# Cucumber harvesting robot for high-wire greenhouses

## Who needs it
- Our crews pick high-wire cucumbers for growers who can't find enough hands.
- We need a mobile robot with an arm that drives along the row, picks single fruits and carries them.
- We build and repair our own field equipment, so every joint must open for repair in our workshop.
- Volume: 10 a year.

## Where it works
- Rails: two heating pipes, 51 mm across, 500 to 530 mm between centres, tops 100 mm above the floor.
- Free passage between the crop walls: 850 mm, centred on the rails.
- Between rows it turns on the spot on a concrete path 2.5 m wide.
- Air up to 40 °C, damp, with some spray.

## What it must do
- Pick from one side per pass: stalks 0.8 to 1.3 m above the rails and 0.45 to 0.6 m from their centreline.
- Fruit up to 0.5 kg, stalks 4 to 8 mm thick. No fruit may fall when it is cut.
- Arm payload: 2 kg at the tool's mounting face at full reach, fruit included, tool extra.
- Nothing on the arm may catch leaves.
- Carry 10 kg of picked fruit. With that load, stand a 150 N push down on the outer edge of the fruit container, on rails and path.
- Travel at 1 m/s.
- Carry our vision controller (84 x 260 x 36 mm, 0.9 kg) and row camera (45 x 32 x 38 mm, 1/4-20 foot).

## Power and safety
- 24 V, 3 h at 150 W average. Batteries are changed by hand, none over 12 kg.
- Mass up to 125 kg, empty.
- Emergency stop to ISO 13850: at rest within 0.6 m from 1 m/s on the level; held on a 5° ramp.
- The arm must not drop freely when power goes.

**Design reasoning**

## What the row asks for

I reckon with 120 kg laden, or 1,177 N. Three cases size the machine:

- **Arm stretched level with 2 kg.** This sets the shoulder torque.
- **Turning on concrete.** All four tyres scrub sideways, which sets the wheel drive.
- **A push on the fruit tray.** This decides how the robot is propped.

## Main choices

| Question | Chosen | Alternative, and why it loses |
|---|---|---|
| Staying on the pipes | Plain tyres, with flanged rollers on a powered slide at each end | Fixed flanges hang 53 mm below the tyres, so on the path the robot would stand on them |
| Turning | Skid steering | Steered wheels add pivots that do nothing on rails |
| Drive | One gearmotor a side, with a belt to the second axle | Four motors don't fit: motor and coupling reach 317 mm inward, and the hull is 388 mm wide inside |
| Arm position | 171 mm off centre, away from the crop | On the centreline the arm can't fold enough for near stalks |
| Joint gears | Strain-wave, 100:1 | 10 arcminutes of play in a planetary set moves the jaw 3.1 mm at 1,070 mm, half a stalk |

## On the pipes and off them

The tyres cover 218 to 312 mm from the centreline, so pipes at either spacing run under them. The roller flanges pass outside the pipes with 4.6 mm of play a side at 530 mm centres and 19.6 mm at 500 mm.

Each slide travels 119 mm. It can lift the flanges 50 mm clear of the path. Its lead screw locks itself, so the front rollers, 284 mm ahead of the axle, also prop the robot when someone leans on the tray. A spring-loaded guide would give way there.

## Two motors, four driven wheels

The right motor drives the rear axle and the left one the front axle, so each has the hull's width to itself.

- **Speed:** 66 rpm on a 145 mm radius is 1.0 m/s.
- **Turning:** at a friction of 0.8 each tyre skids at 235 N, of which 0.69 lies along the tyre. That is 2 x 163 N x 0.145 m = 47 Nm a side. The gearmotor gives 34 Nm rated and 70 Nm peak, so turns must be short.
- **Braking:** two 0.2 Nm spring brakes through 50:1 give 20 Nm, or 138 N at the tyres. The 5° ramp asks for 103 N.
- **Axles:** 20 mm stainless steel. If a tyre skids straight sideways, the keyway's inner end sees 235 N x 0.145 m + 294 N x 0.018 m = 39 Nm on 642 mm³, about 61 MPa.

A 6 mm doubler behind each axle takes the wheel's overhang to the hull's floor and roof.

## Reaching the stalk

The shoulder pivots 890 mm above the rails. With the tool level and square to the row, the wrist pivot stays 336 mm behind the stalk.

- **Far and high:** it must be 435 mm out and 410 mm up, a distance of 598 mm. The arm reaches 734 mm.
- **Near:** it must come to 285 mm from the shoulder. The elbow, folded to 148°, allows 227 mm. With the arm on the centreline this would be 114 mm, out of its range.

Six joints would place the tool. The seventh lets the elbow swing round leaves and posts while the tool stays still.

## Seven joints from two cartridges

| Axis | Needs, Nm | Rated / peak, Nm |
|---|---|---|
| J1, upright | acceleration only on level ground | 50 / 74 |
| J2, shoulder | 2 x 9.81 x 0.902 = 17.7, plus about 30.9 for arm and tool: 48.6 | 50 / 74 |
| J3, J4 | 2 x 9.81 x 0.482 = 9.5, plus less than J2's 31 | 50 / 74 |
| J5, J6 | 2 x 9.81 x 0.168 = 3.3, plus about 4 for wrist and tool | 13 / 34 |
| J7, tool roll | only what hangs off its axis | 13 / 34 |

The large motor's 0.65 Nm through 100:1 at 77% gives the 50 Nm. Its gear set is rated for 52 Nm and 107 Nm peak. One crossed-roller bearing, 8 mm wide, takes thrust and tilt.

Two hardened pins at 16.5 mm radius carry the peak torque into the output: 74 / (2 x 0.0165) = 2.24 kN each, or about 430 MPa on a 5.2 mm² pin head.

A slip ring passes through each joint, so from the foot up power and data run inside the arm, and no lead there can catch leaves. Screws and clamps hold the cartridge together. Only small items such as magnets, stator and gauges are bonded.

I leave out arm brakes. Without power, a relay shorts each motor's windings and the arm sinks slowly.

## Links as closed shells

The links are hollow, with a 3.4 mm wall. At the forearm's neck, 62 x 35 mm, 74 Nm bent the weak way gives about 74,000 / 4,500 = 16 MPa. Such a closed shape can't be milled in one piece, and carbon lay-up needs a mould for each of six shapes. Sand casting needs a pattern and one core each, which suits ten a year.

## Hold first, then cut

The tool grips the stalk 9 mm below the cut, so the fruit is held before it is cut free. Each motion has its own servo, 0.7 Nm rated and 3.3 Nm at stall.

- **Grip:** 0.7 / 0.08 = 8.8 N. Two pads at a friction of 0.6 hold 10.5 N, against 4.9 N of fruit.
- **Cut:** up to 3.3 / 0.03 = 110 N at the stalk. The blade crosses a fixed anvil like scissors.

## Power, stop and leads

Two 12 V, 33 Ah lead batteries of 10 kg replace one 20 kg block. Three hours take 450 of 792 Wh; at this rate lead gives less than its nominal charge, so that is about three quarters of what is there.

The stop button's two contacts drop a safety relay, which opens two contactors in series and lets the wheel brakes fall in. Only a separate reset button restarts the drives. The vision controller hangs in a sealed box under the deck, and the row camera stands on a post.

## Materials and processes

| Pieces | Material | Process, and what it asks |
|---|---|---|
| Hull, lids, deck, electronics box | aluminium 5052-H32 | laser, folded where needed, box corners welded, powder coat; one bend radius per sheet |
| Frame rails and posts | aluminium 6063-T6 slotted profile | saw and drill; no welding jig |
| Axles | stainless steel 303 | turn, mill keyways |
| Rollers, axle housings, arm foot | aluminium 6061-T6 | turn; bearing seats open to an end |
| Link shells | aluminium A356 | sand cast, then mill the collars |
| Output hubs and flanges | aluminium 7075-T6 | turn, ream or mill dowel holes |
| Tool body, cover, jaw | PA12 | nylon powder printing; no tooling |
| Blade, anvil | stainless steel 420 | laser, harden, grind |
| Motors, gears, bearings, slides, wheels | bought | none |

## Assembly and service

1. Join pan and sides with axles, belts and motors; fit the electrics, then covers, top and wheels.
2. Add frame, guides and deck.
3. Stack the arm from its foot. A spare turn of lead in each link lets the next joint be plugged in before it enters its collar.
4. Fit the tool, then let the batteries down through hatches in deck and roof.

Batteries come out the same way, by their loops.

## Check against the brief

| Target | Verdict |
|---|---|
| Pipes, 500 to 530 mm | Met: 19.6 to 4.6 mm of play a side |
| 850 mm passage | Met, arm folded: under 375 mm from the centreline, over the cable loops, plus 19.6 mm of play, of 425 mm |
| Turn on a 2.5 m path | Met for space: 1.95 m swept circle, arm folded. The motors give 47 Nm, above their rated 34 Nm: their heating over a turn is to be worked out |
| Stalk positions | Reach met by geometry; paths past posts and deck to be tested |
| 2 kg at full reach | To be tested: 48.6 of 50 Nm, with an estimated arm weight |
| 0.5 kg fruit, 4 to 8 mm stalks | To be tested: the grip holds 10.5 N against 4.9 N only if the friction is 0.6, and the cutting force isn't known |
| 10 kg and a 150 N push | Push to be tested: about 200 N estimated with guides lifted. An arm stretched over the tray can take 48.6 / 0.696 = 70 N off that, which is too much, so the controller must keep it folded until they are down. Load not yet met: the tray holds 12 litres level and 10 kg of cucumbers fill about 16, so it must be deeper |
| 1 m/s | To be tested: 1.0 m/s at rated torque, with no margin for the tyres' squash under load; if it falls short, the gearmotor needs a ratio below 50:1 |
| 3 h at 150 W | Met with new batteries, on about three quarters of their real charge; test with aged ones |
| Battery under 12 kg | Met: 10 kg |
| 125 kg | To be weighed: estimates run from 97 to 110 kg |
| Emergency stop to ISO 13850 | To be tested: latching button, two channels, separate reset |
| Stop in 0.6 m, hold on 5° | Hold met; stop 0.43 m plus relay delay and the motors' rotors, whose inertia counts 2,500-fold through the gears: to be worked out, then tested |
| No free drop | To be tested: about 7° a second estimated |
| Nothing catches leaves | Not yet met: the leads run inside, and a sunk screw fixes the sensor holder, where a knob would stand out 9 mm. But the holder itself still stands 39 mm above the tool body. Before release it must slope smoothly into the tool body without blocking the wrist camera's view, and the model doesn't have that slope: the holder's head ends only 2 mm below the middle of the camera's lenses, so the slope's width has to be worked out from the camera's field of view. The leads that loop out past the deck at the arm's foot need a cover too. A leafy row then tests the tool |
| 40 °C, spray | To be tested |
| Vision kit, joints that open | Met: the box is 108 x 397 x 82 mm inside, the camera sits on a 1/4-20 stud, and the joints come apart by screws and clamps |

The weak spots stay open. J2 has 3% in hand: if the weighed arm or 40 °C air uses that up, it needs lighter links or a stronger motor. The robot tips more easily with its guides up, so for a turn the controller lifts them only 10 mm off the path: the front rollers, 284 mm ahead of the axle, then catch it after a lean of about 2°. No robot is released before the path proves even enough for that, and a push on the full tray holds with the guides up and the arm folded. A joint held at its full 50 Nm in hot air brings its driver board near its limit, so the board's temperature must be worked out, and its thermal pad enlarged if need be. The joint ranges alone don't keep the arm off posts, deck and tray, so the controller must.

design.py (build123d, millimetres) builds the pieces and their assembly, and ends with product, the parts list, where each made piece names the folder of its shop programs. Its other words: bodies: what moves as one, the first standing still; joins: how the copies of a body hold; joints: a tree, each at 0 in the pose drawn; stops: copies that meet at the end of a range; couples: gears, screws, belts and cables; rolls: how it runs on the floor; cables: drawn only; order: each copy with the way it comes from, and how far; show: about six seconds of the product at work; along: threaded on before the wire is fixed; carries: the load of its use; yearly: how many are made in a year; spec: the ratings, loads, sizes and flows of such a product; drives: what moves each axis; tools: tool points with their payload. Part 1 of 5:

FILE: design.py
"""High-wire cucumber harvester: a seven-axis arm with a grip-and-cut tool, on a skid-steer base that runs on the heating pipes.

x runs across the row and y along it, with the tray at -y. It stands on the floor of the aisle, with the rail guides let down onto their flanges.
"""

import math
from bisect import bisect
from collections import defaultdict, namedtuple
from contextlib import contextmanager
from itertools import accumulate
from types import SimpleNamespace

from build123d import *


# ---------------------------------------------------------------- Standard sizes
PITCH = {2: 0.4, 2.5: 0.45, 3: 0.5, 4: 0.7, 5: 0.8, 6: 1, 8: 1.25}
CLEARANCE = {2: 2.4, 2.5: 2.9, 3: 3.4, 4: 4.5, 5: 5.5, 6: 6.6, 8: 9}
CAP_HEAD = {2: 3.8, 2.5: 4.5, 3: 5.5, 4: 7, 5: 8.5, 6: 10, 8: 13}
BUTTON_HEAD = {3: 5.7, 4: 7.6, 5: 9.5, 6: 10.5, 8: 14}
SUNK_HEAD = 2.24  # ISO 10642, times the thread
BEARINGS = {"688": (8, 16, 5, 10.6), "6801": (12, 21, 5, 14.9), "6004": (20, 42, 12, 27)}  # bore, outside, width, over the inner ring
BOARD_T, BOND, SLIP, PILOT, PRESS = 1.6, 0.02, 0.03, 0.02, 0.01  # laminate; play a side of bonded fits, slip fits and pilots; interference a side
FREE, GLAND_HOLE = 0.2, 16.2  # play a side in printed pieces; the hole for an M16 x 1.5 gland
CLINCH = {4: (5.4, 7.9, 2), 5: (6.4, 8.7, 2), 6: (8.7, 11, 4)}  # self-clinching nuts: hole, body, height
STANDOFF = (7.1, 6)  # self-clinching, M5: hole, height
TAPE, TAPE_SEATED = (6, 4), 3  # sponge sealing tape is 5 high when free and 3 under a lid; it is drawn 1 into what presses it
WASHER_M6 = (6.4, 18, 1.6)  # ISO 7093
X, Y, Z = Vector(1, 0, 0), Vector(0, 1, 0), Vector(0, 0, 1)
ON_BASE = (Align.CENTER, Align.CENTER, Align.MIN)

# ---------------------------------------------------------------- Vehicle
SKIN, BEND_R, FLANGE, BEND_RELIEF = 3, 4, 24, 0.5  # hull sheet, its inner bend radius, the side plates' flanges
HULL_X, FLOOR_Z, ROOF_Z = 197, 104, 317  # the flanges' outer faces
NOSE_Y, ROOF_Y, BELLY_Y, SLOPE = 402, 279, 351, 40
NOSE_TOP = ROOF_Z - (NOSE_Y - ROOF_Y) * math.tan(math.radians(SLOPE))
NOSE_LOW = FLOOR_Z + (NOSE_Y - BELLY_Y) * math.tan(math.radians(SLOPE))
SEAM_X, COVER_SCREWS, CHIN_SCREW, BELLY_SCREWS = 183, (20, 80, 136), 32, (-320, -110, 110, 320)
EAVE_Y, COVER_START = 291, 4.5  # the top plate laps over the covers, which start so far down their slope
NOSE_GLAND = (-20, 191)  # x and z, behind the slide
WHEELBASE, TRACK, TYRE_R, TYRE_W, RIM_R, HUB_W, RIB_PITCH = 512, 530, 145, 94, 63.5, 46, 13
AXLE_D, AXLE_IN, COLLAR_Z, KEY, KEYWAY = 20, -72, (35, 45), 6, 3.5  # along the axle from the side plate; DIN 6885 keys
WHEEL_KEY, PULLEY_KEY = (68, 36), (-44, 50)  # middle, length
HOUSING_R, HOUSING_FLANGE, HOUSING_Z, HOUSING_SCREW_R = 26, (42, 8), (-17, 42), 34
PULLEY_R, PULLEY_RIM, BELT_Z, BELT_W, BELT_T = 32.4, (35, 1.5), -34, 20, 2.2
PULLEY_END = BELT_Z - BELT_W / 2 - 0.5 - PULLEY_RIM[1]
IDLER_R, IDLER_STUD_R, IDLER_THROW, BELT_LIFT = 27.3, 12, 6, 23.8  # an eccentric idler lifts the belt's upper run by so many degrees, and takes up 4.8 either way
IDLER_RISE = (WHEELBASE / 2 * math.sin(math.radians(BELT_LIFT)) + PULLEY_R - IDLER_R) / math.cos(math.radians(BELT_LIFT))
DOUBLER_T, DOUBLER_W, DOUBLER_Z, DOUBLER_SCREWS = 6, (104, 70), (112, 288), ((44, 122), (24, 275))  # behind each axle, from the floor up to the roof
IDLER_PLATE_W, IDLER_PLATE_Z, IDLER_PLATE_SCREWS = 44, (112, 309), (121, 300)
MOTOR_X, MOTOR_R, MOTOR_L, MOTOR_PILOT, MOTOR_SCREW_R, MOTOR_SHAFT, COUPLING_R = 88, 33.5, 208, 40, 26, (16, 30), 27.5
MOTOR_Z, MOTOR_TAIL = MOTOR_X - HULL_X, (29.5, 40)  # its face along the axle; the cap over its brake and encoder
LANTERN_R, LANTERN_BORE, LANTERN_BASE, LANTERN_FLAT, LANTERN_LEG = 46, 36.5, 8, 37, 36  # it ties the gearmotor to the axle housing
LANTERN_SCREW, MOTOR_FLANGE_T, MOTOR_SPIGOT = (41.5, 16), 6, 2  # radius and angle from a leg's middle
BATTERY, BATTERY_Y, TERMINAL, CARRY_LOOP = (132, 197, 160), 108, (40, -80), (100, 20, 25)  # two of BCI group U1 at its largest, side by side
CHOCK, CHOCK_SCREW, CHOCK_LEAD, CHOCK_PLAY, CHOCK_SHIFT = (12, 20, 60), 20, (4, 7), 1, 4  # slots let the chocks close up on smaller batteries
STRAP, STRAP_SLOT, BUCKLE, BUCKLE_Y = (25, 1.2), (30, 5), (32, 40, 12), 55  # one round each battery and the pan
Hatch = namedtuple("Hatch", "y opening lid screws")  # its middle, the sizes of its opening and its lid, and its screws from the middle
BATTERY_HATCH = Hatch(BATTERY_Y, (272, 205), (336, 220), (152, 90))
SERVICE_HATCH = Hatch(-126, (280, 176), (330, 200), (152, 75))  # over the fuses and relays; its lid carries computer and converter
DECK_HATCH = Hatch(BATTERY_Y, (280, 215), (310, 245), (147, 100))  # the batteries are lifted out through it
POWER_BOARD, POWER_BOARD_AT, BOARD_MARGIN, POWER_SPACER = (100, 80), (-90, -160), 5, 7
POWER_PLUGS = {"converter": (-33, 30), "arm": (-11, 30), "drive": (11, 30), "supply": (31, 30),  # its terminals, no two alike
               "charge": (-33, -30), "display": (-11, -30), "button": (11, -30), "guard": (31, -30), "safety": (43, 0)}
PANEL = [(119, 10), (137, 10), (166, 30), (166, 132), (136, 151), (119, 151)]  # across the cover, and down its slope
PANEL_T, BUTTON_AT, BUTTON_D, DISPLAY_AT, DISPLAY, LEAD_HOLE = 1, (141, 38), 19, (143, 100), (34, 56, 1.5), 6
HANDLE, HANDLE_AT = (90, 110, 5), 66
ROOF_GLANDS = [(x, -13) for x in (135, 70, 40, -121, 103)]  # between the two lids

Unit = namedtuple("Unit", "at size screws")  # a bought box: its place, its size, and its tapped M5 holes from the middle
Fitted = namedtuple("Fitted", "piece unit")
FLOOR_UNITS = {
    "controller": Fitted("Motor controller", Unit((-72, -57), (140, 100, 28), [(-60, -40), (60, -40), (60, 40), (-60, 40)])),
    "first contactor": Fitted("Contactor", Unit((45, -90), (60, 44, 50), [(-22, 0), (22, 0)])),
    "second contactor": Fitted("Contactor", Unit((112, -90), (60, 44, 50), [(-22, 0), (22, 0)])),
    "fuse": Fitted("Main fuse", Unit((45, -20), (60, 22, 20), [(-22, 0), (22, 0)])),
    "guard": Fitted("Battery guard", Unit((112, -32), (50, 36, 25), [(-18, 0), (18, 0)])),
    "safety": Fitted("Safety relay", Unit((88, -168), (100, 90, 23), [(-40, 0), (40, 0)])),
    "shunt": Fitted("Shunt regulator", Unit((-5, -162), (50, 70, 35), [(0, -25), (0, 25)])),
    "lift": Fitted("Lift controller", Unit((0, -320), (80, 40, 22), [(-30, 0), (30, 0)]))}
LID_Z = ROOF_Z + SKIN + TAPE_SEATED
ROOF_UNITS = {"Computer": Unit((-45, -126), (130, 200, 85), [(-50, -80), (50, -80), (50, 80), (-50, 80)]),
              "Converter": Unit((85, -145), (100, 150, 80), [(0, -55), (0, 55)]),
              "Router": Unit((130, BATTERY_Y + 10), (75, 140, 72), [(0, -45), (0, 45)])}

# ---------------------------------------------------------------- Frame, of 25 mm slotted profile
CELL, SLOT, LIP, SLOT_DEPTH, CORE_D = 25, 6.5, 2.2, 8, 5
HALF = CELL / 2
Gusset = namedtuple("Gusset", "name leg t hole")
GUSSET, SMALL_GUSSET, GUSSET_W = Gusset("Gusset", 40, 4, 20), Gusset("Small gusset", CELL, 3, HALF), 20
RAIL_X, RAIL_Y, RAIL_SCREWS, CROSS_Y = HULL_X - HALF, 285, (-200, 0, 200), 245
RAIL_Z = ROOF_Z + SKIN + HALF
LEG, RISER, RISER_Y = 100, 35, 240  # risers
UPPER_Z = RAIL_Z + HALF + LEG + CELL
BEAM_Z = UPPER_Z + 2 * CELL + RISER
DECK_X, DECK_Y, DECK_T, BEAM_END, FRONT_BEAM_X = 285, (-570, 450), 6, 435, 258
DECK_Z = BEAM_Z + CELL + DECK_T
DECK_SCREWS_Y, DECK_SCREWS_X = (-330, 40, 390), (-120, 40)
TRAY_RAIL_X, TRAY_RAIL, TRAY_STOP_Y = 231, 375, -655  # a screw's head under each side of the rim keeps the tray from sliding off
TRAY, TRAY_Y, TRAY_RIM, TRAY_SKIRT, TRAY_TAPER, TRAY_WALL = (486, 320, 116), -792, 28, 22, 11, 2.5
POSTS = {"Tall post": (222, -300, 580), "Camera post": (230, 230, 525), "Rear post": (215, 415, 495), "Short post": (120, -300, 365)}
POST_GUSSETS = [("Tall post", Y), ("Camera post", Y), ("Camera post", X), ("Rear post", X), ("Rear post", -Y)]
SHELF_Z, SHELF, HEAD_H, CAMERA, TIE_Z = 985, (40, 30), 74, (45, 32, 38), 695
BOX_X, BOX_Y, BOX_H, BOX_T, BOX_R = (200, 311), (-525, -125), 85, 1.5, 2
BOX_SEAM, BOX_LID_LAP = 0.2, 2  # the gap at each corner before it is welded; how far the lid stands out
BOX_PILLARS, BOX_GLANDS_Y, BOX_GLAND_Z = [(x, y) for x in (218, 275) for y in (-490, -160)], (-370, -270), 556
BOX_LAMP, LAMP_D = (292, BOX_Y[0], 513), 8
VISION_UNIT = Unit((255, -325), (84, 260, 36), [(0, -110), (0, 110)])
STOP_AT, STOP_BOX, STOP_BASE, STOP_LID, STOP_TRAVEL = (12, -255), 68, 36, 23, 4

# ---------------------------------------------------------------- Rail guides; the rear one is the front one turned round
LADDER_X, LADDER_Y, LADDER_LOW, RUNGS, STRUT_Z, SPARE_NUT_Z = 102, -474, 55, (69, 294), 191, 219
SLIDE_W, SLIDE_T, SLIDE_Z, SLIDE_SCREW_X = 70, 14, (57, 343), 20
SLIDE_GEARBOX, SLIDE_MOTOR = (44, 30, 35), (32, 70)  # behind the top of the rail
CARRIAGE, CARRIAGE_Z, CARRIAGE_SCREW, CARRIAGE_PLATE_T = (100, 26.5, 96), 138, 41, 12
HANGER, HANGER_Z, HANGER_PITCH, HANGER_SINK = 30, (16, 175), 23, 1.4
ROLLER_R, ROLLER_FLANGE_R, ROLLER_X, ROLLER_L, ROLLER_RECESS = 42, 95, 169, 138, 8  # flanges outside 51 mm pipes at 500 to 530 centres
ROLLER_HOLE_R, ROLLER_HOLE = 31, (8, 20)
ROLLER_BORE, ROLLER_END, CAP_R, SHAFT_COLLAR = 37, 28, 38, (19, 14)  # hollow between its ends; a cap shuts the inner one and hides the collar
GUIDE_LIFT = ROLLER_FLANGE_R - ROLLER_R  # at work, on the pipes, the guides hang this much lower; they are drawn as they stand on a floor
SHAFT_Y = LADDER_Y - HALF - CARRIAGE[1] - CARRIAGE_PLATE_T - HANGER / 2
SHAFT_L = 2 * (ROLLER_X + ROLLER_L - ROLLER_RECESS)

# ---------------------------------------------------------------- Arm
ARM_AT, ARM_PLATE, ARM_PLATE_T, ARM_PLATE_SCREW = (171, -445), 166, 10, 70
ADAPTER_R, ADAPTER_T, ADAPTER_SCREW_R, SPIGOT_R, SPIGOT_H = 70, 10, 58, 38, 24
FOOT_H, FOOT_SCREW_Z, FOOT_FLANGE, COLUMN_SCREW_R, J1_Z = 46, 12, 6, 33.5, 156
PANEL_X, PANEL_W, PANEL_Z, PANEL_SCREWS, SOCKETS, SOCKET_D, LEAD_IN = 55, 36, (22, 140), (82, 128), (34, 62), 12, 10
SADDLE_T, SADDLE_TOP, SADDLE_ANGLE = 1.6, 103, 46
CONTROLLER_R, CONTROLLER_SCREW_R, DRIVER_R, DRIVER_SCREW_R, BOARD_GAP = 36, 32, 26, 23, 3
THERMAL_PAD, THERMAL_PAD_AT = (20, 10, 3.5), (-4, -13.5)  # behind a large driver's bridge; it is drawn free, and the board squeezes it onto the motor housing
MOTOR_LEAD_X, ENCODER_LEAD_X, LEAD_EYE, LEAD_SLOT = 18, 10.5, 7.5, 5  # the motor's leads and the slip ring's come up through a keyhole slot in the driver board
DRIVER_PLUGS = {"bus": (-21, 0), "signals": (-6.5, 0), "onward": (8, 9.5), "stator": (13.3, -9.5),  # where the leads enter its plugs, no two alike
                "motor encoder": (20.5, 7), "output encoder": (8.2, 19.2), "thermistor": (1.8, 19.2)}
CONTROLLER_PLUGS = {"power": (12, -14), "data": (9, 18), "bus": (-18.5, -4.5)}
POSE = (-3, -6, 153, 80, 98, -53, 177)
SHELL_WALL, HOUSING_WALL, BAND_T, BAND_GRIP, SEAM = 3.4, 3, 1.6, 0.3, 0.5
COLLAR_FACE, RIM_W, CLOCK_Z, STEP_DOWN = 1.5, 1.5, 5.5, 2.6  # a collar bears on its actuator's rim, and a dowel in its slot takes the torque
FLOOR_BOSS, GENERATOR_HUB, EAR, BRIDGE_LIFT = (2, 2), (4, 6), (5, 1.5), 0.5
HUB_PILOT, CLAMP_GAP, PINCH, FITTING_STOCK = 1.5, 0.3, 0.02, 0.2  # for clamping the output bearing's rings
DIAMOND_UNDER, DIAMOND_FLANK, DIAMOND_RUN_OUT = 0.02, 30, 0.2  # a diamond pin's head: how much thinner than its shank, the angle of its flats, how far they run into the seat
CORD, CORD_SQUEEZE, GROOVE_Z, SEAL_GAP = 1.5, 0.12, (1, 3), 0.2  # the O-ring behind each joint's seam
ENCODER_T, STUB_L, STUB_SLEEVE, LEAD_BORE = 3, 3, 0.6, 2


def actuator(**sizes):
    """An actuator's radii, and its stations along the axis from the middle of its band toward the output.
    Its bearings and its capsule slip ring are stock sizes."""
    a = SimpleNamespace(**sizes)
    a.cross_top = a.cross_z + a.cross_w
    a.nose_top = a.web[0] - 1
    a.hub_z = a.cross_z - a.shoulder
    a.boss_z = a.web[1] - a.output_screw[1]
    a.spline_z = a.spline_top - a.spline_w
    a.case_z = a.spline_z - 4
    a.board_z = a.floor[0] - BOARD_GAP
    a.spindle_r, a.ball_r, a.ball_w, a.ball_land = (BEARINGS[a.ball][0] / 2, BEARINGS[a.ball][1] / 2, BEARINGS[a.ball][2], BEARINGS[a.ball][3] / 2 - 0.2)
    a.rotor_z = (a.floor[1] + 2.5, a.spline_top + GENERATOR_HUB[1] + a.ball_w)
    a.hub_top = a.web[0] + HUB_PILOT - CLAMP_GAP
    a.encoder_z = (a.capsule_z - 1 - ENCODER_T, a.capsule_z - 1)
    a.lead_hole_z = a.rotor_z[1] + 2
    a.sleeve_z = (a.capsule_z - 0.5 - STUB_L, a.capsule_z - 0.5)
    a.cap_top = a.capsule_z + a.capsule_l
    a.lead_z = a.web[1] + 3.6 + a.lead / 2
    return a


LARGE = actuator(name="Large", skin=45, band=14, case=39, seat=17, screws=6, shell_screw=(4, 10), shell_screw_z=8, clock=(5, 10),
                 cross=(20, 28), cross_w=8, cross_z=13.5, land=22, lip=26, nose=31.5, web=(27, 35), spoke=4, window_r=2.5, shoulder=2, hub_bore=12, spigot=13.5,
                 output_screw=(3, 30), output_r=16.5, dowels=(3, 28, 10), dowel_land=1, spline=35, spline_w=6, spline_top=-11.5, flex=25.5, case_screw=(3, 35), case_r=31,
                 stator=(17.5, 28), rotor=12.5, floor=(-40, -37), ball="6801", wire_bore=3.75, lead=5, board="Driver board",
                 capsule_r=11, capsule_l=38, capsule_z=6.5, stub_r=4, rated=50, peak=74, speed=80)  # rated: the motor's 0.65 N m through 100:1 at 77%
SMALL = actuator(name="Small", skin=35, band=12, case=29, seat=14, screws=4, shell_screw=(3, 8), shell_screw_z=6.5, clock=(4, 8),
                 cross=(15, 20.5), cross_w=5, cross_z=11.5, land=16.5, lip=19, nose=23.5, web=(21, 27), spoke=3.5, window_r=2, shoulder=1.5, hub_bore=8, spigot=9,
                 output_screw=(2.5, 20), output_r=11.75, dowels=(2.5, 20, 8), dowel_land=0.8, spline=26, spline_w=4.5, spline_top=-9, flex=18, case_screw=(2.5, 25), case_r=23,
                 stator=(12.5, 20), rotor=9.5, floor=(-30, -27.5), ball="688", wire_bore=2.5, lead=3.5, board="Small driver board",
                 capsule_r=7.75, capsule_l=27, capsule_z=10, stub_r=2.5, rated=13, peak=34, speed=70)
ACTUATORS = (LARGE,) * 4 + (SMALL,) * 3
LIMITS = {1: 129, 3: 148, 5: 120}  # of the bending joints; the rolling ones are endless

# A link runs from a rolling joint (x = 0) to a bending joint (the last row), whose cap lies toward +z.
# Rows: x, half width, z low, z high, z of the widest line, fullness above and below it.
Link = namedtuple("Link", "offset rows")
LINKS = {
    "Shoulder": Link(5.5, [(14, 45, -45, 45, 0, 2, 2), (24, 45, -45, 45, 0, 2, 2), (36, 44, -43, 45, 1, 2, 2), (46, 42, -32, 46, 7, 2, 2),
                           (55, 38, -14, 46, 16, 2.1, 2), (64, 35, 1, 47, 23, 2.2, 2.1), (76, 35, 10, 48, 28, 2.4, 2.3),
                           (96, 40, 12, 50, 29, 2.7, 2.6), (112, 45, 12, 51, 29, 3, 3), (128, 46, 12, 51, 29, 3, 3)]),
    "Upper arm": Link(6.5, [(14, 45, -45, 45, 0, 2, 2), (28, 45, -45, 45, 0, 2, 2), (42, 44, -43, 45, 1, 2, 2), (61, 41, -31, 45, 7, 2, 2),
                            (83, 36, -15, 45, 15, 2.1, 2.1), (107, 31, -2, 45, 21, 2.2, 2.2), (132, 29, 6, 45, 25, 2.3, 2.3),
                            (160, 32, 9, 45, 25, 2.5, 2.5), (180, 40, 9, 45, 24, 2.8, 2.8), (196, 45, 9, 45, 23, 3, 3), (210, 46, 9, 45, 23, 3, 3)]),
    "Elbow": Link(6.5, [(14, 45, -45, 45, 0, 2, 2), (26, 45, -45, 45, 0, 2, 2), (40, 44, -43, 45, 1, 2, 2), (61, 41, -31, 46, 7, 2, 2),
                        (83, 35, -15, 46, 15, 2.1, 2.1), (107, 30, -1, 47, 22, 2.2, 2.2), (132, 28, 8, 48, 27, 2.3, 2.3),
                        (160, 32, 11, 49, 29, 2.5, 2.5), (180, 40, 11, 50, 29, 2.8, 2.8), (196, 45, 11, 51, 29, 3, 3), (210, 46, 11, 51, 29, 3, 3)]),
    "Forearm": Link(6.5, [(12, 35, -35, 35, 0, 2, 2), (24, 35, -35, 35, 0, 2, 2), (40, 34, -33, 36, 1, 2, 2), (62, 33, -22, 38, 8, 2.1, 2.1),
                          (85, 31, -9, 40, 15, 2.2, 2.2), (108, 30, 2, 42, 21, 2.3, 2.3), (132, 31, 8, 43, 24, 2.4, 2.4),
                          (158, 35, 9, 44, 24, 2.6, 2.6), (178, 41, 9, 45, 23, 2.8, 2.8), (194, 45, 9, 45, 23, 3, 3), (208, 46, 9, 45, 23, 3, 3)]),
    "Inner wrist": Link(0, [(12, 35, -35, 35, 0, 2, 2), (20, 35, -35, 35, 0, 2, 2), (29, 34, -33, 36, 1, 2, 2), (38, 33, -23, 38, 7, 2, 2),
                            (46, 31, -7, 40, 16, 2.1, 2), (54, 29, 6, 42, 23, 2.2, 2.1), (65, 28, 13, 44, 27, 2.4, 2.3),
                            (80, 32, 14, 45, 28, 2.7, 2.6), (94, 35, 14, 46, 28, 3, 3), (106, 36, 14, 47, 28, 3, 3)]),
    "Outer wrist": Link(0, [(12, 35, -35, 35, 0, 2, 2), (24, 35, -35, 35, 0, 2, 2), (38, 34, -33, 36, 1, 2, 2), (47, 32, -25, 38, 6, 2, 2),
                            (54, 30, -9, 41, 15, 2.1, 2), (61, 28, 6, 43, 24, 2.2, 2.1), (70, 28, 15, 45, 29, 2.4, 2.3),
                            (82, 32, 17, 47, 30, 2.7, 2.6), (95, 35, 17, 48, 30, 3, 3), (106, 36, 17, 48, 30, 3, 3)]),
}

# ---------------------------------------------------------------- Wrist housing and tool: x toward the camera, z forward
FLANGE_Z, FLANGE_T, FLANGE_SCREW_R, FLANGE_BORE, WRIST_BUTTON_Z = 62, 6, 28, 14, 47
WRIST_BOARD_R, WRIST_BOARD_SCREW_R, WRIST_PLUGS = 22, 18, {"bus": (-6.5, 0), "camera": (17.5, 0), "button": (-2, 17)}
HOOD_TOP, HOOD_HALF, HOOD_BACK, WRIST_CAMERA, WRIST_CAMERA_X, WRIST_CAMERA_SCREW = 72, 42, 23, (18, 74, 14), 58, 26
TOOL_HALF, TOOL_TOP, TOOL_BOTTOM, TOOL_SPLIT, TOOL_ROOT, TOOL_NOSE, TOOL_TIP = 20, 17, -36, -25.5, 50, 163, 202
SERVO, SERVO_TOP, SERVO_NOSE, HORN, HORN_SCREW_R = (34, 28.5, 46.5), 14, 11.25, (20.5, 2), 8  # Dynamixel X430 case
JAW_AXIS, BLADE_AXIS, SERVO_SCREW_Z = 88, 138, -24
HORN_X = SERVO_TOP - SERVO[0] - HORN[1]
SERVO_FACE, FACE_SCREW, SERVO_SOCKETS, SOCKET_Y = SERVO_TOP - SERVO[0], (11, -32), (-23, -17), 8  # its two bus sockets are in its back
BLADE_T, BLADE_HUB, BLADE_REACH, BLADE_EDGE, BEVEL = 1.4, 14, 48, 7, 20
ANVIL_T, SHIM_T, KEEPER_T, ANVIL_EDGE, ANVIL_Z, SHEAR_Z = 1.5, 0.5, 1, 5, (103, 186), (119, 123.5, 159)  # the blade runs between anvil and keeper, with 0.1 of play
ANVIL_SCREWS, KEEPER_SCREWS = [(15, 169), (15, 180)], [(-17.25, 127), (17.25, 127), (17.25, 149)]
JAW_REACH, JAW_DROP, JAW_T, PAD, PAD_Z, FINGER_Y = 90, 5, 6, (8, 20, 2), 168, 7
PAD_X = HORN_X - JAW_DROP - PAD[0] / 2
DUCT_Y, DUCT_Z, DUCT_TOP, DUCT_WALL, DUCT_LID, DUCT_SCREWS = (0.3, 18.5), (62.2, 126), 29, 1.5, 2, [(15.5, 84), (15.5, 104)]  # for the servos' plugs and leads
COVER_SCREWS_AT = [(17.25, 58), (-17.25, 58), (-17.25, 72), (17.25, 116)]
SCALLOP, SCALLOP_R, SCALLOP_Z = (-24, 29), (13, 4), (20, 54)
HOLDER_SCREW, SENSOR_AT, SENSOR_HEAD_R, SENSOR_LEAD_Z, HOLDER_W = (28, 46), (37, 104), 19, 101, 14


# ================================================================ Features
# A hole from "at" along a direction. depth: of its full diameter; thread: the tapped length; sink: a countersink's diameter; seat: a counterbore.
Bore = namedtuple("Bore", "at along d depth through thread sink seat", defaults=(True, 0, 0, None))
# Sheet metal: the flat face's outline, counter-clockwise, (x, y) or (x, y, radius); its cut holes (x, y, d); {edge: [(angle, straight), ...]};
# the bend radius; the outlines of its windows; how far a square leg reaches past both ends of its bend, to close the corners.
Blank = namedtuple("Blank", "outline t holes folds r windows ears", defaults=((), {}, BEND_R, (), 0))


def polar(r, angle, z=0):
    return Vector(r * math.cos(math.radians(angle)), r * math.sin(math.radians(angle)), z)


def ring_of(count, phase=0):
    return [phase + k * 360 / count for k in range(count)]


def rectangle(x0, y0, x1, y1, radius=0):
    return [(x0, y0, radius), (x1, y0, radius), (x1, y1, radius), (x0, y1, radius)]


def centred(size, y=0, radius=0):
    return rectangle(-size[0] / 2, y - size[1] / 2, size[0] / 2, y + size[1] / 2, radius)


def frame(origin, z_dir=Z, x_dir=None):
    return Location(Plane(origin=origin, z_dir=z_dir, x_dir=x_dir))


def point(at, *p):
    return (at * Pos(*p)).position


def heading(at, way=Z):
    return point(at, way) - at.position


def carried(at, holes):
    """Holes as they lie once their piece is placed."""
    return [h._replace(at=point(at, h.at), along=heading(at, h.along)) for h in holes]


def clear(at, along, size, depth, sunk=None, seat=None):
    """A screw's clearance hole; sunk: how far a countersunk head lies under the face."""
    return Bore(Vector(at), Vector(along), CLEARANCE[size], depth, sink=0 if sunk is None else SUNK_HEAD * size + 2 * sunk, seat=seat)


def tapped(at, along, size, length, through=True):
    return Bore(Vector(at), Vector(along), size, length + (0 if through else 2 * PITCH[size]), through, length)


def clinched(at, along, size):
    """The hole of a self-clinching nut, from the screw's side of the hull's sheet."""
    return Bore(Vector(at), Vector(along), CLINCH[size][0], SKIN)


def section(points, plane=Plane.XY):
    """A polygon's sketch; a third number rounds that corner."""
    with BuildSketch(plane) as sketch:
        with BuildLine():
            Polyline(*[p[:2] for p in points], close=True)
        make_face()
        for x, y, radius in (p for p in points if len(p) > 2 and p[2]):
            fillet(sketch.vertices().sort_by_distance((x, y, 0))[0], radius)
    return sketch.sketch


def broken(points):
    """A turned outline (r, z) in which a third number chamfers that corner."""
    out = []
    for before, p, after in zip(points[-1:] + points[:-1], points, points[1:] + points[:1]):
        if len(p) == 2:
            out.append(p)
        else:
            out += [tuple(a + (b - a) * p[2] / math.dist(p[:2], q[:2]) for a, b in zip(p[:2], q[:2])) for q in (before, after)]
    return out


def turned(points):
    """The sketch that a turned outline is revolved from."""
    return section(broken(points), Plane.XZ)


def sleeve(r0, r1, z0, z1, edge=0):
    return [(r, z, edge) if edge and r else (r, z) for r, z in ((r0, z0), (r1, z0), (r1, z1), (r0, z1))]


def hole_shape(h):
    core = (h.d - PITCH[h.d] if h.thread and not h.through else h.d) / 2
    wall = [(h.d / 2, 0)]
    if h.sink:
        wall = [(h.sink / 2, 0), (h.d / 2, (h.sink - h.d) / 2)]
    if h.seat:
        wall = [(h.seat[0] / 2, 0), (h.seat[0] / 2, h.seat[1]), (h.d / 2, h.seat[1])]
    if core < h.d / 2:
        wall += [(h.d / 2, h.thread), (core, h.thread)]
    end = h.depth + (0.7 if h.through else 0)
    outline = [(0, -0.2), (wall[0][0], -0.2), *wall[not h.sink:], (core, end), (0, end + (0 if h.through else core * math.tan(math.radians(31))))]
    return Solid.revolve(Face(Wire.make_polygon([(r, 0, z) for r, z in outline])), 360, Axis.Z).moved(frame(h.at, h.along))


def drill(holes):
    add([hole_shape(h) for h in holes], mode=Mode.SUBTRACT)


def block(x0, x1, y0, y1, z0, z1, mode=Mode.ADD):
    with Locations(((x0 + x1) / 2, (y0 + y1) / 2, (z0 + z1) / 2)):
        Box(abs(x1 - x0), abs(y1 - y0), abs(z1 - z0), mode=mode)


def barrel(at, along, d, length, mode=Mode.ADD):
    with Locations(frame(at, along)):
        Cylinder(d / 2, length, align=ON_BASE, mode=mode)


def fold_section(blank, edge):
    """The section of the legs that are folded up from one edge of a blank, and the way along that edge."""
    a, b = (Vector(*blank.outline[k % len(blank.outline)][:2]) for k in (edge, edge + 1))
    way = (b - a).normalized()
    plane = Plane(origin=a, x_dir=way.cross(Z), z_dir=-way)
    faces, lean = [Vector(0, 0), Vector(0, blank.t)], 0
    with BuildSketch(plane) as sketch:
        with BuildLine():
            Line(*faces)
            for angle, straight in blank.folds[edge]:
                centre = faces[angle > 0] + polar(blank.r, lean + math.copysign(90, angle))
                lean += angle
                for k, p in enumerate(faces):
                    middle, end = (centre + (p - centre).rotate(Axis.Z, turn) for turn in (angle / 2, angle))
                    ThreePointArc(p, middle, end)
                    faces[k] = end + polar(straight, lean)
                    Line(end, faces[k])
            Line(*faces)
        make_face()
    return sketch.sketch, b - a


def fold_up(blank):
    """The flat face with its cut holes, and its folded legs."""
    extrude(section(blank.outline), amount=blank.t, dir=Z)
    for edge in blank.folds:
        legs, way = fold_section(blank, edge)
        extrude(legs, amount=way.length, dir=way.normalized())
        if blank.ears:
            wall = split(legs, Plane.XY.offset(blank.r + blank.t + BEND_RELIEF), mode=Mode.PRIVATE)
            extrude(Pos(way.normalized() * -blank.ears) * wall.face(), amount=way.length + 2 * blank.ears, dir=way.normalized())
    for window in blank.windows:
        extrude(section(window), amount=blank.t, dir=Z, mode=Mode.SUBTRACT)
    if blank.holes:
        drill([Bore(Vector(x, y), Z, d, blank.t) for x, y, d in blank.holes])


def oval(x, half, z0, z1, mid, above, below):
    """A link's outline across X: half wide at height mid, z0 to z1 high. Fullness above and below mid: 2 an ellipse, 4 nearly square."""
    edges = []
    for high, power in ((z1 - mid, above), (z0 - mid, below)):
        turns = [k * math.pi / 200 for k in range(201)]
        fine = [Vector(x, half * math.copysign(abs(math.cos(t)) ** (2 / power), math.cos(t)), mid + high * round(math.sin(t), 9) ** (2 / power)) for t in turns]
        run = [0, *accumulate((b - a).length for a, b in zip(fine, fine[1:]))]
        spots = [(bisect(run, s := run[-1] * k / 12) - 1, s) for k in range(1, 12)]
        points = [fine[0], *(fine[i] + (fine[i + 1] - fine[i]) * ((s - run[i]) / (run[i + 1] - run[i])) for i, s in spots), fine[-1]]
        ways = [Vector(0, 0, way * math.copysign(run[-1] / 12, high)) for way in (1, -1)]
        edges.append(Edge.make_spline(points, ways, parameters=list(range(13)), scale=False))
    return Wire(edges)


def even(rows, count=30):
    """Rows at even steps, on curves that pass through the given ones and never overshoot them."""
    steps = [math.hypot(b[0] - a[0], max(abs(v - u) for u, v in zip(a[1:4], b[1:4]))) for a, b in zip(rows, rows[1:])]
    rates = [[(v - u) / h for u, v in zip(a, b)] for a, b, h in zip(rows, rows[1:], steps)]
    slopes = [rates[0], *([2 * p * q / (p + q) if p * q > 0 else 0 for p, q in zip(a, b)] for a, b in zip(rates, rates[1:])), rates[-1]]
    out = []
    for i in range(count):
        s, k = i * sum(steps) / (count - 1), 0
        while k < len(steps) - 1 and s > steps[k]:
            s, k = s - steps[k], k + 1
        t, h = s / steps[k], steps[k]
        out.append([(1 + 2 * t) * (1 - t) ** 2 * a + t * (1 - t) ** 2 * h * p + t * t * (3 - 2 * t) * b + t * t * (t - 1) * h * q
                    for a, b, p, q in zip(rows[k], rows[k + 1], slopes[k], slopes[k + 1])])
    return out


def link_body(rows, wall=0):
    """A smooth body along X through the rows, closed round the pitch axis at the last row. With a wall: the room inside, open at the first row; the flat crown is a little thicker, so that it fills."""
    if wall:
        near = [(rows[max(k - 1, 0)], rows[min(k + 1, len(rows) - 1)]) for k in range(len(rows))]
        slopes = [[abs(b[i] - a[i]) / (b[0] - a[0]) for i in (1, 2, 3)] for a, b in near]
        inset = [[wall * math.hypot(1, slope) for slope in (side + low / 3, 1.15 * low, math.hypot(high, 0.5))] for side, low, high in slopes]
        rows = [(r[0] - (r is rows[0]), r[1] - w, r[2] + low, r[3] - high, *r[4:]) for r, (w, low, high) in zip(rows, inset)]
    x, half, z0, z1, mid, above, below = rows[-1]
    for angle in (15, 30, 42, 54, 64, 72, 79, 84):
        along = math.sin(math.radians(angle))
        top, bottom = ((1 - along ** power) ** (1 / power) for power in (above, below))
        rounder = [power + (2 - power) * along ** 2 * 0.6 for power in (above, below)]
        rows = [*rows, (x + half * along, half * math.cos(math.radians(angle)), mid + (z0 - mid) * bottom, mid + (z1 - mid) * top, mid, *rounder)]
    return Solid.make_loft([oval(*r) for r in even(rows)])


# ================================================================ Vehicle
RIGHT_SIDE = frame((HULL_X, 0, 0), -X, -Y)
SIDES = (Location(), Rot(0, 0, 180))  # the left side and the rear end are the right side and the front end, turned round
DOWN_SLOPE = Vector(0, -math.cos(math.radians(SLOPE)), -math.sin(math.radians(SLOPE)))
COVER_AT = Location(Plane(origin=Vector(0, -ROOF_Y, ROOF_Z) + DOWN_SLOPE.cross(X) * SKIN, x_dir=X, z_dir=X.cross(DOWN_SLOPE)))
CHOCKS_AT = [frame(Vector(0, BATTERY_Y, FLOOR_Z + CHOCK[1] / 2) + out * ((size + CHOCK[0]) / 2 + CHOCK_PLAY), out.cross(Z), out) for out, size in zip((X, Y, -X, -Y), (2 * BATTERY[0], BATTERY[1]) * 2)]


def side_blank():
    inset = BEND_R + SKIN
    blunt, sharp = (inset * math.tan(math.radians(a / 2)) for a in (SLOPE, 90 - SLOPE))
    half = [(BELLY_Y - blunt, FLOOR_Z + inset), (NOSE_Y - inset, NOSE_LOW + sharp), (NOSE_Y - inset, NOSE_TOP - sharp), (ROOF_Y - blunt, ROOF_Z - inset)]
    holes = [(s * WHEELBASE / 2, TYRE_R, 2 * HOUSING_R + 0.2) for s in (-1, 1)] + [(-IDLER_THROW, TYRE_R + IDLER_RISE, CLEARANCE[8])]
    holes += [(s * WHEELBASE / 2 + h.at.X, TYRE_R + h.at.Y, CLEARANCE[6]) for s in (-1, 1) for h in axle_housing_holes() + doubler_holes()]
    holes += [(-IDLER_THROW, h.at.Y, CLEARANCE[6]) for h in idler_plate_holes()]
    return Blank(half + [(-x, y) for x, y in half[::-1]], SKIN, holes, {k: [(90, FLANGE - inset)] for k in range(8)})


def doubler_blank():
    """About the axle. It carries the wheel's overhang to the hull's floor and roof."""
    (low, high), (foot, head) = (z - TYRE_R for z in DOUBLER_Z), (w / 2 for w in DOUBLER_W)
    half = [(foot, low, 4), (foot, HOUSING_FLANGE[0], 40), (head, high, 8)]
    holes = [(0, 0, 2 * HOUSING_R + 0.2)] + [(h.at.X, h.at.Y, CLEARANCE[6]) for h in axle_housing_holes()]
    return Blank(half + [(-x, y, r) for x, y, r in half[::-1]], DOUBLER_T, holes)


def doubler_holes():
    return [tapped((s * x, z - TYRE_R, 0), Z, 6, DOUBLER_T) for x, z in DOUBLER_SCREWS for s in (-1, 1)]


def make_axle_doubler():
    with BuildPart() as part:
        fold_up(doubler_blank())
        drill(doubler_holes())
    return part.part


def idler_plate_blank():
    return Blank(rectangle(-IDLER_PLATE_W / 2, IDLER_PLATE_Z[0], IDLER_PLATE_W / 2, IDLER_PLATE_Z[1], 4), DOUBLER_T, [(0, TYRE_R + IDLER_RISE, CLEARANCE[8])])


def idler_plate_holes():
    return [tapped((0, z, 0), Z, 6, DOUBLER_T) for z in IDLER_PLATE_SCREWS]


def make_idler_plate():
    with BuildPart() as part:
        fold_up(idler_plate_blank())
        drill(idler_plate_holes())
    return part.part


def cover_screws(x):
    """The screws along one edge of the front cover, as it stands on the vehicle."""
    slope = carried(COVER_AT, [clear((x, s, 0), Z, 5, SKIN) for s in COVER_SCREWS])
    up_chin = Vector(0, DOWN_SLOPE.Y, -DOWN_SLOPE.Z)
    inward = up_chin.cross(X)
    return slope + [clear(Vector(x, -BELLY_Y, FLOOR_Z) + up_chin * CHIN_SCREW - inward * SKIN, inward, 5, SKIN)]


def side_plate_holes():
    outer = [h for end, x in zip(SIDES, (SEAM_X, -SEAM_X)) for h in carried(end, cover_screws(x))]
    holes = [clinched(h.at + h.along * SKIN, h.along, 5) for h in outer]
    holes += [clinched((SEAM_X, y, FLOOR_Z), Z, 5) for y in BELLY_SCREWS] + [clinched((RAIL_X, y, ROOF_Z), -Z, 6) for y in RAIL_SCREWS]
    return carried(RIGHT_SIDE.inverse(), holes)


def make_side_plate():
    with BuildPart() as part:
        fold_up(side_blank())
        drill(side_plate_holes())
    return part.part


def cover_blank(front):
    """x across, y down the slope, z into the hull."""
    corner = BEND_R * math.tan(math.radians(90 - SLOPE) / 2)
    slope, chin = ((NOSE_Y - y) / math.cos(math.radians(SLOPE)) - corner for y in (ROOF_Y, BELLY_Y))
    holes = [(x, s, CLEARANCE[5]) for x in (-SEAM_X, SEAM_X) for s in COVER_SCREWS]
    holes += [(*BUTTON_AT, BUTTON_D + 0.2)]
    if front:
        holes += [(-BUTTON_AT[0], BUTTON_AT[1], BUTTON_D + 0.2), (*DISPLAY_AT, LEAD_HOLE)]
    return Blank(rectangle(-HULL_X, COVER_START, HULL_X, slope), SKIN, holes, {2: [(90 - SLOPE, NOSE_TOP - NOSE_LOW - 2 * corner), (90 - SLOPE, chin - 0.5)]})


def handle_screws():
    return [clear((0, HANDLE_AT + s * (HANDLE[1] / 2 - 8), -HANDLE[2]), Z, 4, HANDLE[2]) for s in (-1, 1)]


def cover_nuts(front):
    """For the screws of the two struts, and of the handle."""
    struts = [clinched((s * LADDER_X, -NOSE_Y - SKIN, STRUT_Z), Y, 6) for s in (-1, 1)]
    return carried(COVER_AT.inverse(), struts) + [clinched((0, h.at.Y, 0), Z, 4) for h in handle_screws() if front]


def nose_gland_hole():
    return Bore(Vector(NOSE_GLAND[0], -NOSE_Y - SKIN, NOSE_GLAND[1]), Y, GLAND_HOLE, SKIN)


def cover_holes(front):
    return carried(COVER_AT.inverse(), [nose_gland_hole(), *(cover_screws(x)[-1] for x in (-SEAM_X, SEAM_X))]) + cover_nuts(front)


def make_front_cover():
    with BuildPart() as part:
        fold_up(cover_blank(True))
        drill(cover_holes(True))
    return part.part


def make_rear_cover():
    with BuildPart() as part:
        fold_up(cover_blank(False))
        drill(cover_holes(False))
    return part.part


def panel_blank(side):
    holes = [(side * BUTTON_AT[0], BUTTON_AT[1], BUTTON_D + 0.2)] + [(*DISPLAY_AT, LEAD_HOLE)] * (side > 0)
    return Blank([(side * x, y, 2) for x, y in PANEL[::side]], PANEL_T, holes)


def make_status_panel():
    with BuildPart() as part:
        fold_up(panel_blank(1))
    return part.part


def make_charge_panel():
    with BuildPart() as part:
        fold_up(panel_blank(-1))
    return part.part


def chock_holes():
    return [tapped((0, -CHOCK[1] / 2, s * CHOCK_SCREW), Y, 5, 9, through=False) for s in (-1, 1)]


def chock_section():
    """The bevel faces the batteries, and leads them in."""
    (x, y), (lead_x, lead_y) = (size / 2 for size in CHOCK[:2]), CHOCK_LEAD
    return [(-x, -y), (x, -y), (x, y), (lead_x - x, y), (-x, y - lead_y)]


def make_battery_chock():
    with BuildPart() as part:
        extrude(section(chock_section()), amount=CHOCK[2] / 2, both=True)
        drill(chock_holes())
    return part.part


def make_battery_strap():
    loop = lambda out: section(rectangle(-BATTERY[1] / 2 - out, -SKIN - out, BATTERY[1] / 2 + out, BATTERY[2] + out, out), Plane.YZ)
    with BuildPart() as part:
        extrude(loop(STRAP[1]), amount=STRAP[0] / 2, both=True)
        extrude(loop(0), amount=STRAP[0] / 2, both=True, mode=Mode.SUBTRACT)
    return part.part


def make_strap_buckle():
    """Its cam and the strap's free end are not drawn"""
    with BuildPart() as part:
        with Locations((0, BUCKLE_Y, BATTERY[2])):
            Box(*BUCKLE, align=ON_BASE)
            fillet(part.edges().filter_by(Axis.X), 4)
            Box(STRAP[0] + 1, BUCKLE[1], STRAP[1], align=ON_BASE, mode=Mode.SUBTRACT)
    return part.part


def unit_screws(unit):
    return [(unit.at[0] + x, unit.at[1] + y) for x, y in unit.screws]


def power_board_holes():
    return [(sx * (POWER_BOARD[0] / 2 - BOARD_MARGIN), sy * (POWER_BOARD[1] / 2 - BOARD_MARGIN)) for sx in (-1, 1) for sy in (-1, 1)]


def belly_screws():
    """Where M5 screws go up through the belly pan, by what they hold."""
    flat = lambda at, holes: [(h.at.X, h.at.Y) for h in carried(at, holes)]
    return {"sides": [(s * SEAM_X, y) for s in (-1, 1) for y in BELLY_SCREWS], "chocks": [p for at in CHOCKS_AT for p in flat(at, chock_holes())],
            "units": [p for _, unit in FLOOR_UNITS.values() for p in unit_screws(unit)]}


def belly_blank():
    """The straps' slots also drain it."""
    screws, r, (wide, long) = belly_screws(), CLEARANCE[5] / 2, STRAP_SLOT
    ends = [(h.at, h.at - heading(at, X) * CHOCK_SHIFT) for at in CHOCKS_AT for h in carried(at, chock_holes())]
    slots = [rectangle(min(a.X, b.X) - r, min(a.Y, b.Y) - r, max(a.X, b.X) + r, max(a.Y, b.Y) + r, 2.5) for a, b in ends]
    middles = [(sx * BATTERY[0] / 2, BATTERY_Y + sy * (BATTERY[1] + long) / 2) for sx in (-1, 1) for sy in (-1, 1)]
    slots += [rectangle(x - wide / 2, y - long / 2, x + wide / 2, y + long / 2, 2) for x, y in middles]
    return Blank(rectangle(-HULL_X, 2 - BELLY_Y, HULL_X, BELLY_Y - 2, 2), SKIN, [(*p, CLEARANCE[5]) for p in screws["sides"] + screws["units"]], windows=slots)


def belly_holes():
    return [tapped((POWER_BOARD_AT[0] + x, POWER_BOARD_AT[1] + y, SKIN), -Z, 3, SKIN) for x, y in power_board_holes()]


def make_belly_pan():
    with BuildPart() as part:
        fold_up(belly_blank())
        drill(belly_holes())
    return part.part


def hatch_screws(hatch):
    return [(sx * hatch.screws[0], hatch.y + sy * hatch.screws[1]) for sx in (-1, 1) for sy in (-1, 1)]


def roof_blank():
    hatches = BATTERY_HATCH, SERVICE_HATCH
    holes = [(s * RAIL_X, y, CLEARANCE[6]) for s in (-1, 1) for y in RAIL_SCREWS] + [(*p, GLAND_HOLE) for p in ROOF_GLANDS]
    holes += [(*p, STANDOFF[0]) for hatch in hatches for p in hatch_screws(hatch)]
    return Blank(rectangle(-HULL_X, -EAVE_Y, HULL_X, EAVE_Y, 2), SKIN, holes, windows=[centred(hatch.opening, hatch.y, 5) for hatch in hatches])


def make_top_plate():
    with BuildPart() as part:
        fold_up(roof_blank())
    return part.part


LIDS = {"Hatch lid": (BATTERY_HATCH, ["Router"]), "Service lid": (SERVICE_HATCH, ["Computer", "Converter"]), "Deck lid": (DECK_HATCH, [])}


def lid_blank(name):
    hatch, units = LIDS[name]
    screws = hatch_screws(hatch) + [p for unit in units for p in unit_screws(ROOF_UNITS[unit])]
    return Blank(centred(hatch.lid, hatch.y, 8), SKIN, [(*p, CLEARANCE[5]) for p in screws])


def make_lid(name):
    with BuildPart() as part:
        fold_up(lid_blank(name))
    return part.part


def make_gasket(size):
    """A frame of sealing tape with that opening."""
    with BuildPart() as part:
        with BuildSketch():
            RectangleRounded(size[0] + 2 * TAPE[0], size[1] + 2 * TAPE[0], 2)
            Rectangle(*size, mode=Mode.SUBTRACT)
        extrude(amount=TAPE[1])
    return part.part

def make_eave_seal():
    """It hangs from the top plate's edge, and the cover squeezes it by a third."""
    with BuildPart() as part:
        extrude(section([(0, 0), (0, -TAPE[1], 2.9), (TAPE[0], -TAPE[1], 2.9), (TAPE[0], 0)], Plane.YZ), amount=HULL_X, both=True)
    return part.part


def axle_housing_outline():
    (low, high), (flange, thick), (_, outside, width, _) = HOUSING_Z, HOUSING_FLANGE, BEARINGS["6004"]
    seat, land, outer = outside / 2 - PRESS / 2, outside / 2 - 2.5, COLLAR_Z[0] - width
    return [(seat, low, 0.5), (HOUSING_R, low, 0.8), (HOUSING_R, 0), (flange, 0, 0.5), (flange, thick, 0.5), (HOUSING_R, thick), (HOUSING_R, high, 0.8),
            (seat, high, 0.5), (seat, outer), (land, outer), (land, low + width), (seat, low + width)]


def axle_housing_holes():
    return [tapped(polar(HOUSING_SCREW_R, a), Z, 6, HOUSING_FLANGE[1]) for a in ring_of(4, 45)]


def make_axle_housing():
    with BuildPart() as part:
        revolve(turned(axle_housing_outline()), Axis.Z)
        drill(axle_housing_holes())
    return part.part


AXLE_END, KEYWAY_W = COLLAR_Z[1] + HUB_W - 0.5, KEY - 2 * PRESS


def axle_outline():
    r, seat = AXLE_D / 2, (AXLE_D + PRESS) / 2
    return [(0, AXLE_IN), (r, AXLE_IN, 1), (r, HOUSING_Z[0] - 1), (seat, HOUSING_Z[0]), (seat, COLLAR_Z[0]), (r + 3, COLLAR_Z[0], 0.3), (r + 3, COLLAR_Z[1], 0.8),
            (r, COLLAR_Z[1]), (r, AXLE_END, 1), (0, AXLE_END)]


def axle_holes():
    return [tapped((0, 0, AXLE_END), -Z, 8, 18, through=False)]


def key_sketch(middle, length, width=KEY):
    with BuildSketch(Plane.YZ.offset(AXLE_D / 2 - KEYWAY)) as sketch:
        with Locations((0, middle)):
            SlotOverall(length, width, rotation=90)
    return sketch.sketch


def make_axle():
    with BuildPart() as part:
        revolve(turned(axle_outline()), Axis.Z)
        for key in (WHEEL_KEY, PULLEY_KEY):
            extrude(key_sketch(*key, KEYWAY_W), amount=KEY, mode=Mode.SUBTRACT)
        drill(axle_holes())
    return part.part


def make_key(middle, length):
    with BuildPart() as part:
        extrude(key_sketch(middle, length), amount=KEY)
    return part.part


def hub_keyway(z0, z1):
    block(0, AXLE_D / 2 + KEY - KEYWAY + 0.3, -KEY / 2 - 0.01, KEY / 2 + 0.01, z0, z1, Mode.SUBTRACT)


def make_rim():
    half = [(AXLE_D / 2 + 0.01, HUB_W / 2, 0.5), (20, HUB_W / 2, 1), (22, 6), (RIM_R - 8, 3), (RIM_R - 3, 39), (RIM_R + 8, 39, 1), (RIM_R + 8, 36), (RIM_R, 36)]
    with BuildPart() as part:
        revolve(turned(half + [(r, -z, *edge) for r, z, *edge in half[::-1]]), Axis.Z)
        hub_keyway(-HUB_W, HUB_W)
    return part.part


def make_tyre():
    bead, bulge = (RIM_R + 8, 36), TYRE_W / 2
    with BuildPart() as part:
        with BuildSketch(Plane.XZ):
            with BuildLine():
                Polyline((RIM_R, 0), (RIM_R, bead[1]), bead)
                Spline(bead, (TYRE_R - 40, bulge), (TYRE_R - 10, bulge - 7), (TYRE_R, 8), tangents=((1, 0.6), (0, -1)))
                Line((TYRE_R, 8), (TYRE_R, 0))
                mirror(about=Plane.XZ)
            make_face()
            for k in range(-2, 3):
                with Locations((TYRE_R - k * k / 2, k * RIB_PITCH)):
                    Rectangle(9, 3, mode=Mode.SUBTRACT)
        revolve(axis=Axis.Z)
    return part.part


def pulley_holes():
    """Through a gap between its teeth."""
    return [tapped((0, PULLEY_R, BELT_Z), -Y, 5, PULLEY_R - AXLE_D / 2)]


def make_pulley():
    (rim, thick), bore, end = PULLEY_RIM, AXLE_D / 2 + 0.01, HOUSING_Z[0]
    low, high = PULLEY_END + thick, 2 * BELT_Z - PULLEY_END - thick
    with BuildPart() as part:
        revolve(turned([(bore, PULLEY_END, 0.5), (rim, PULLEY_END), (rim, low), (PULLEY_R, low), (PULLEY_R, high), (rim, high), (rim, high + thick),
                        (13, high + thick), (13, end), (bore, end, 0.5)]), Axis.Z)
        hub_keyway(AXLE_IN, 0)
        drill(pulley_holes())
    return part.part


def belt_face(thick):
    """What lies inside the belt's teeth, or inside its back."""
    wraps = [((WHEELBASE / 2, 0), PULLEY_R, -90, 180 - BELT_LIFT), ((0, IDLER_RISE), IDLER_R, 90 - BELT_LIFT, 2 * BELT_LIFT), ((-WHEELBASE / 2, 0), PULLEY_R, 90 + BELT_LIFT, 180 - BELT_LIFT)]
    with BuildSketch() as sketch:
        with BuildLine():
            arcs = [CenterArc(centre, r + thick, start, size) for centre, r, start, size in wraps]
            for arc, following in zip(arcs, arcs[1:] + arcs[:1]):
                Line(arc @ 1, following @ 0)
        make_face()
    return sketch.sketch


def make_belt():  # drawn without its teeth, as are the pulleys and the idler
    with BuildPart() as part:
        extrude(belt_face(BELT_T), amount=BELT_W / 2, both=True)
        extrude(belt_face(0), amount=BELT_W / 2, both=True, mode=Mode.SUBTRACT)
    return part.part


def idler_holes():
    return [tapped((IDLER_THROW, 0, -SKIN - DOUBLER_T), -Z, 8, 13, through=False)]


def make_idler_stud():
    """A spanner turns it about its screw, which then locks it."""
    low, high = BELT_Z - BELT_W / 2 - 1.1, BELT_Z + BELT_W / 2 + 1.1
    with BuildPart() as part:
        revolve(turned([(0, low - 2), (IDLER_STUD_R + 2, low - 2, 0.5), (IDLER_STUD_R + 2, low), (IDLER_STUD_R, low), (IDLER_STUD_R, high), (0, high)]), Axis.Z)
        with BuildSketch(Plane.XY.offset(high)):
            RegularPolygon(IDLER_STUD_R + 1.5, 6, major_radius=False)
        extrude(amount=-SKIN - DOUBLER_T - high)
        drill(idler_holes())
    return part.part


def make_idler_wheel():
    return make_ring(IDLER_STUD_R + 0.05, IDLER_R, BELT_Z - BELT_W / 2 - 1, BELT_Z + BELT_W / 2 + 1, 0.5)


def make_coupling():
    """Its two hubs and the spider between their jaws are drawn as one"""
    start, end, r = MOTOR_Z + MOTOR_FLANGE_T + MOTOR_SPIGOT + 1, PULLEY_END, COUPLING_R
    spider = [(r, AXLE_IN - 6), (r - 1, AXLE_IN - 6), (r - 1, AXLE_IN - 2), (r, AXLE_IN - 2)]
    with BuildPart() as part:
        revolve(turned([(MOTOR_SHAFT[0] / 2, start, 0.5), (r, start, 1), *spider, (r, end, 1), (AXLE_D / 2, end, 0.5), (AXLE_D / 2, AXLE_IN - 2), (MOTOR_SHAFT[0] / 2, AXLE_IN - 2)]), Axis.Z)
        hub_keyway(AXLE_IN - 2, end)
        block(0, MOTOR_SHAFT[0] / 2 + 2.3, -2.51, 2.51, start, end, Mode.SUBTRACT)
    return part.part


def lantern_outline():
    """Its two bores are turned in one chucking. One pilots on the axle housing and the other takes the motor flange, so the shafts line up within 0.1."""
    foot, end, pilot = -SKIN - DOUBLER_T, MOTOR_Z + MOTOR_FLANGE_T, HOUSING_R + PILOT
    return [(LANTERN_BORE, end, 0.5), (LANTERN_R, end, 0.5), (LANTERN_R, foot, 0.5), (pilot, foot, 0.5), (pilot, foot - LANTERN_BASE), (LANTERN_BORE, foot - LANTERN_BASE)]


def lantern_flats():
    """On both sides: how far from the axis, from and to. They leave two legs, one between the belt's runs and one behind the pulley."""
    foot = -SKIN - DOUBLER_T
    return [(LANTERN_LEG / 2, MOTOR_Z + MOTOR_FLANGE_T, foot - LANTERN_BASE), (LANTERN_FLAT, foot - LANTERN_BASE, foot)]


def lantern_screws():
    return [clear(h.at - Z * (SKIN + DOUBLER_T + LANTERN_BASE), Z, 6, LANTERN_BASE) for h in axle_housing_holes()]


def motor_flange_screws():
    r, spread = LANTERN_SCREW
    return [clear(polar(r, leg + s * spread, MOTOR_Z), Z, 5, MOTOR_FLANGE_T) for leg in ring_of(2, 90) for s in (-1, 1)]


def lantern_holes():
    from_foot = [h._replace(at=h.at + Z * LANTERN_BASE, along=-Z) for h in lantern_screws()]
    return from_foot + [tapped(h.at + Z * MOTOR_FLANGE_T, Z, 5, 12, through=False) for h in motor_flange_screws()]
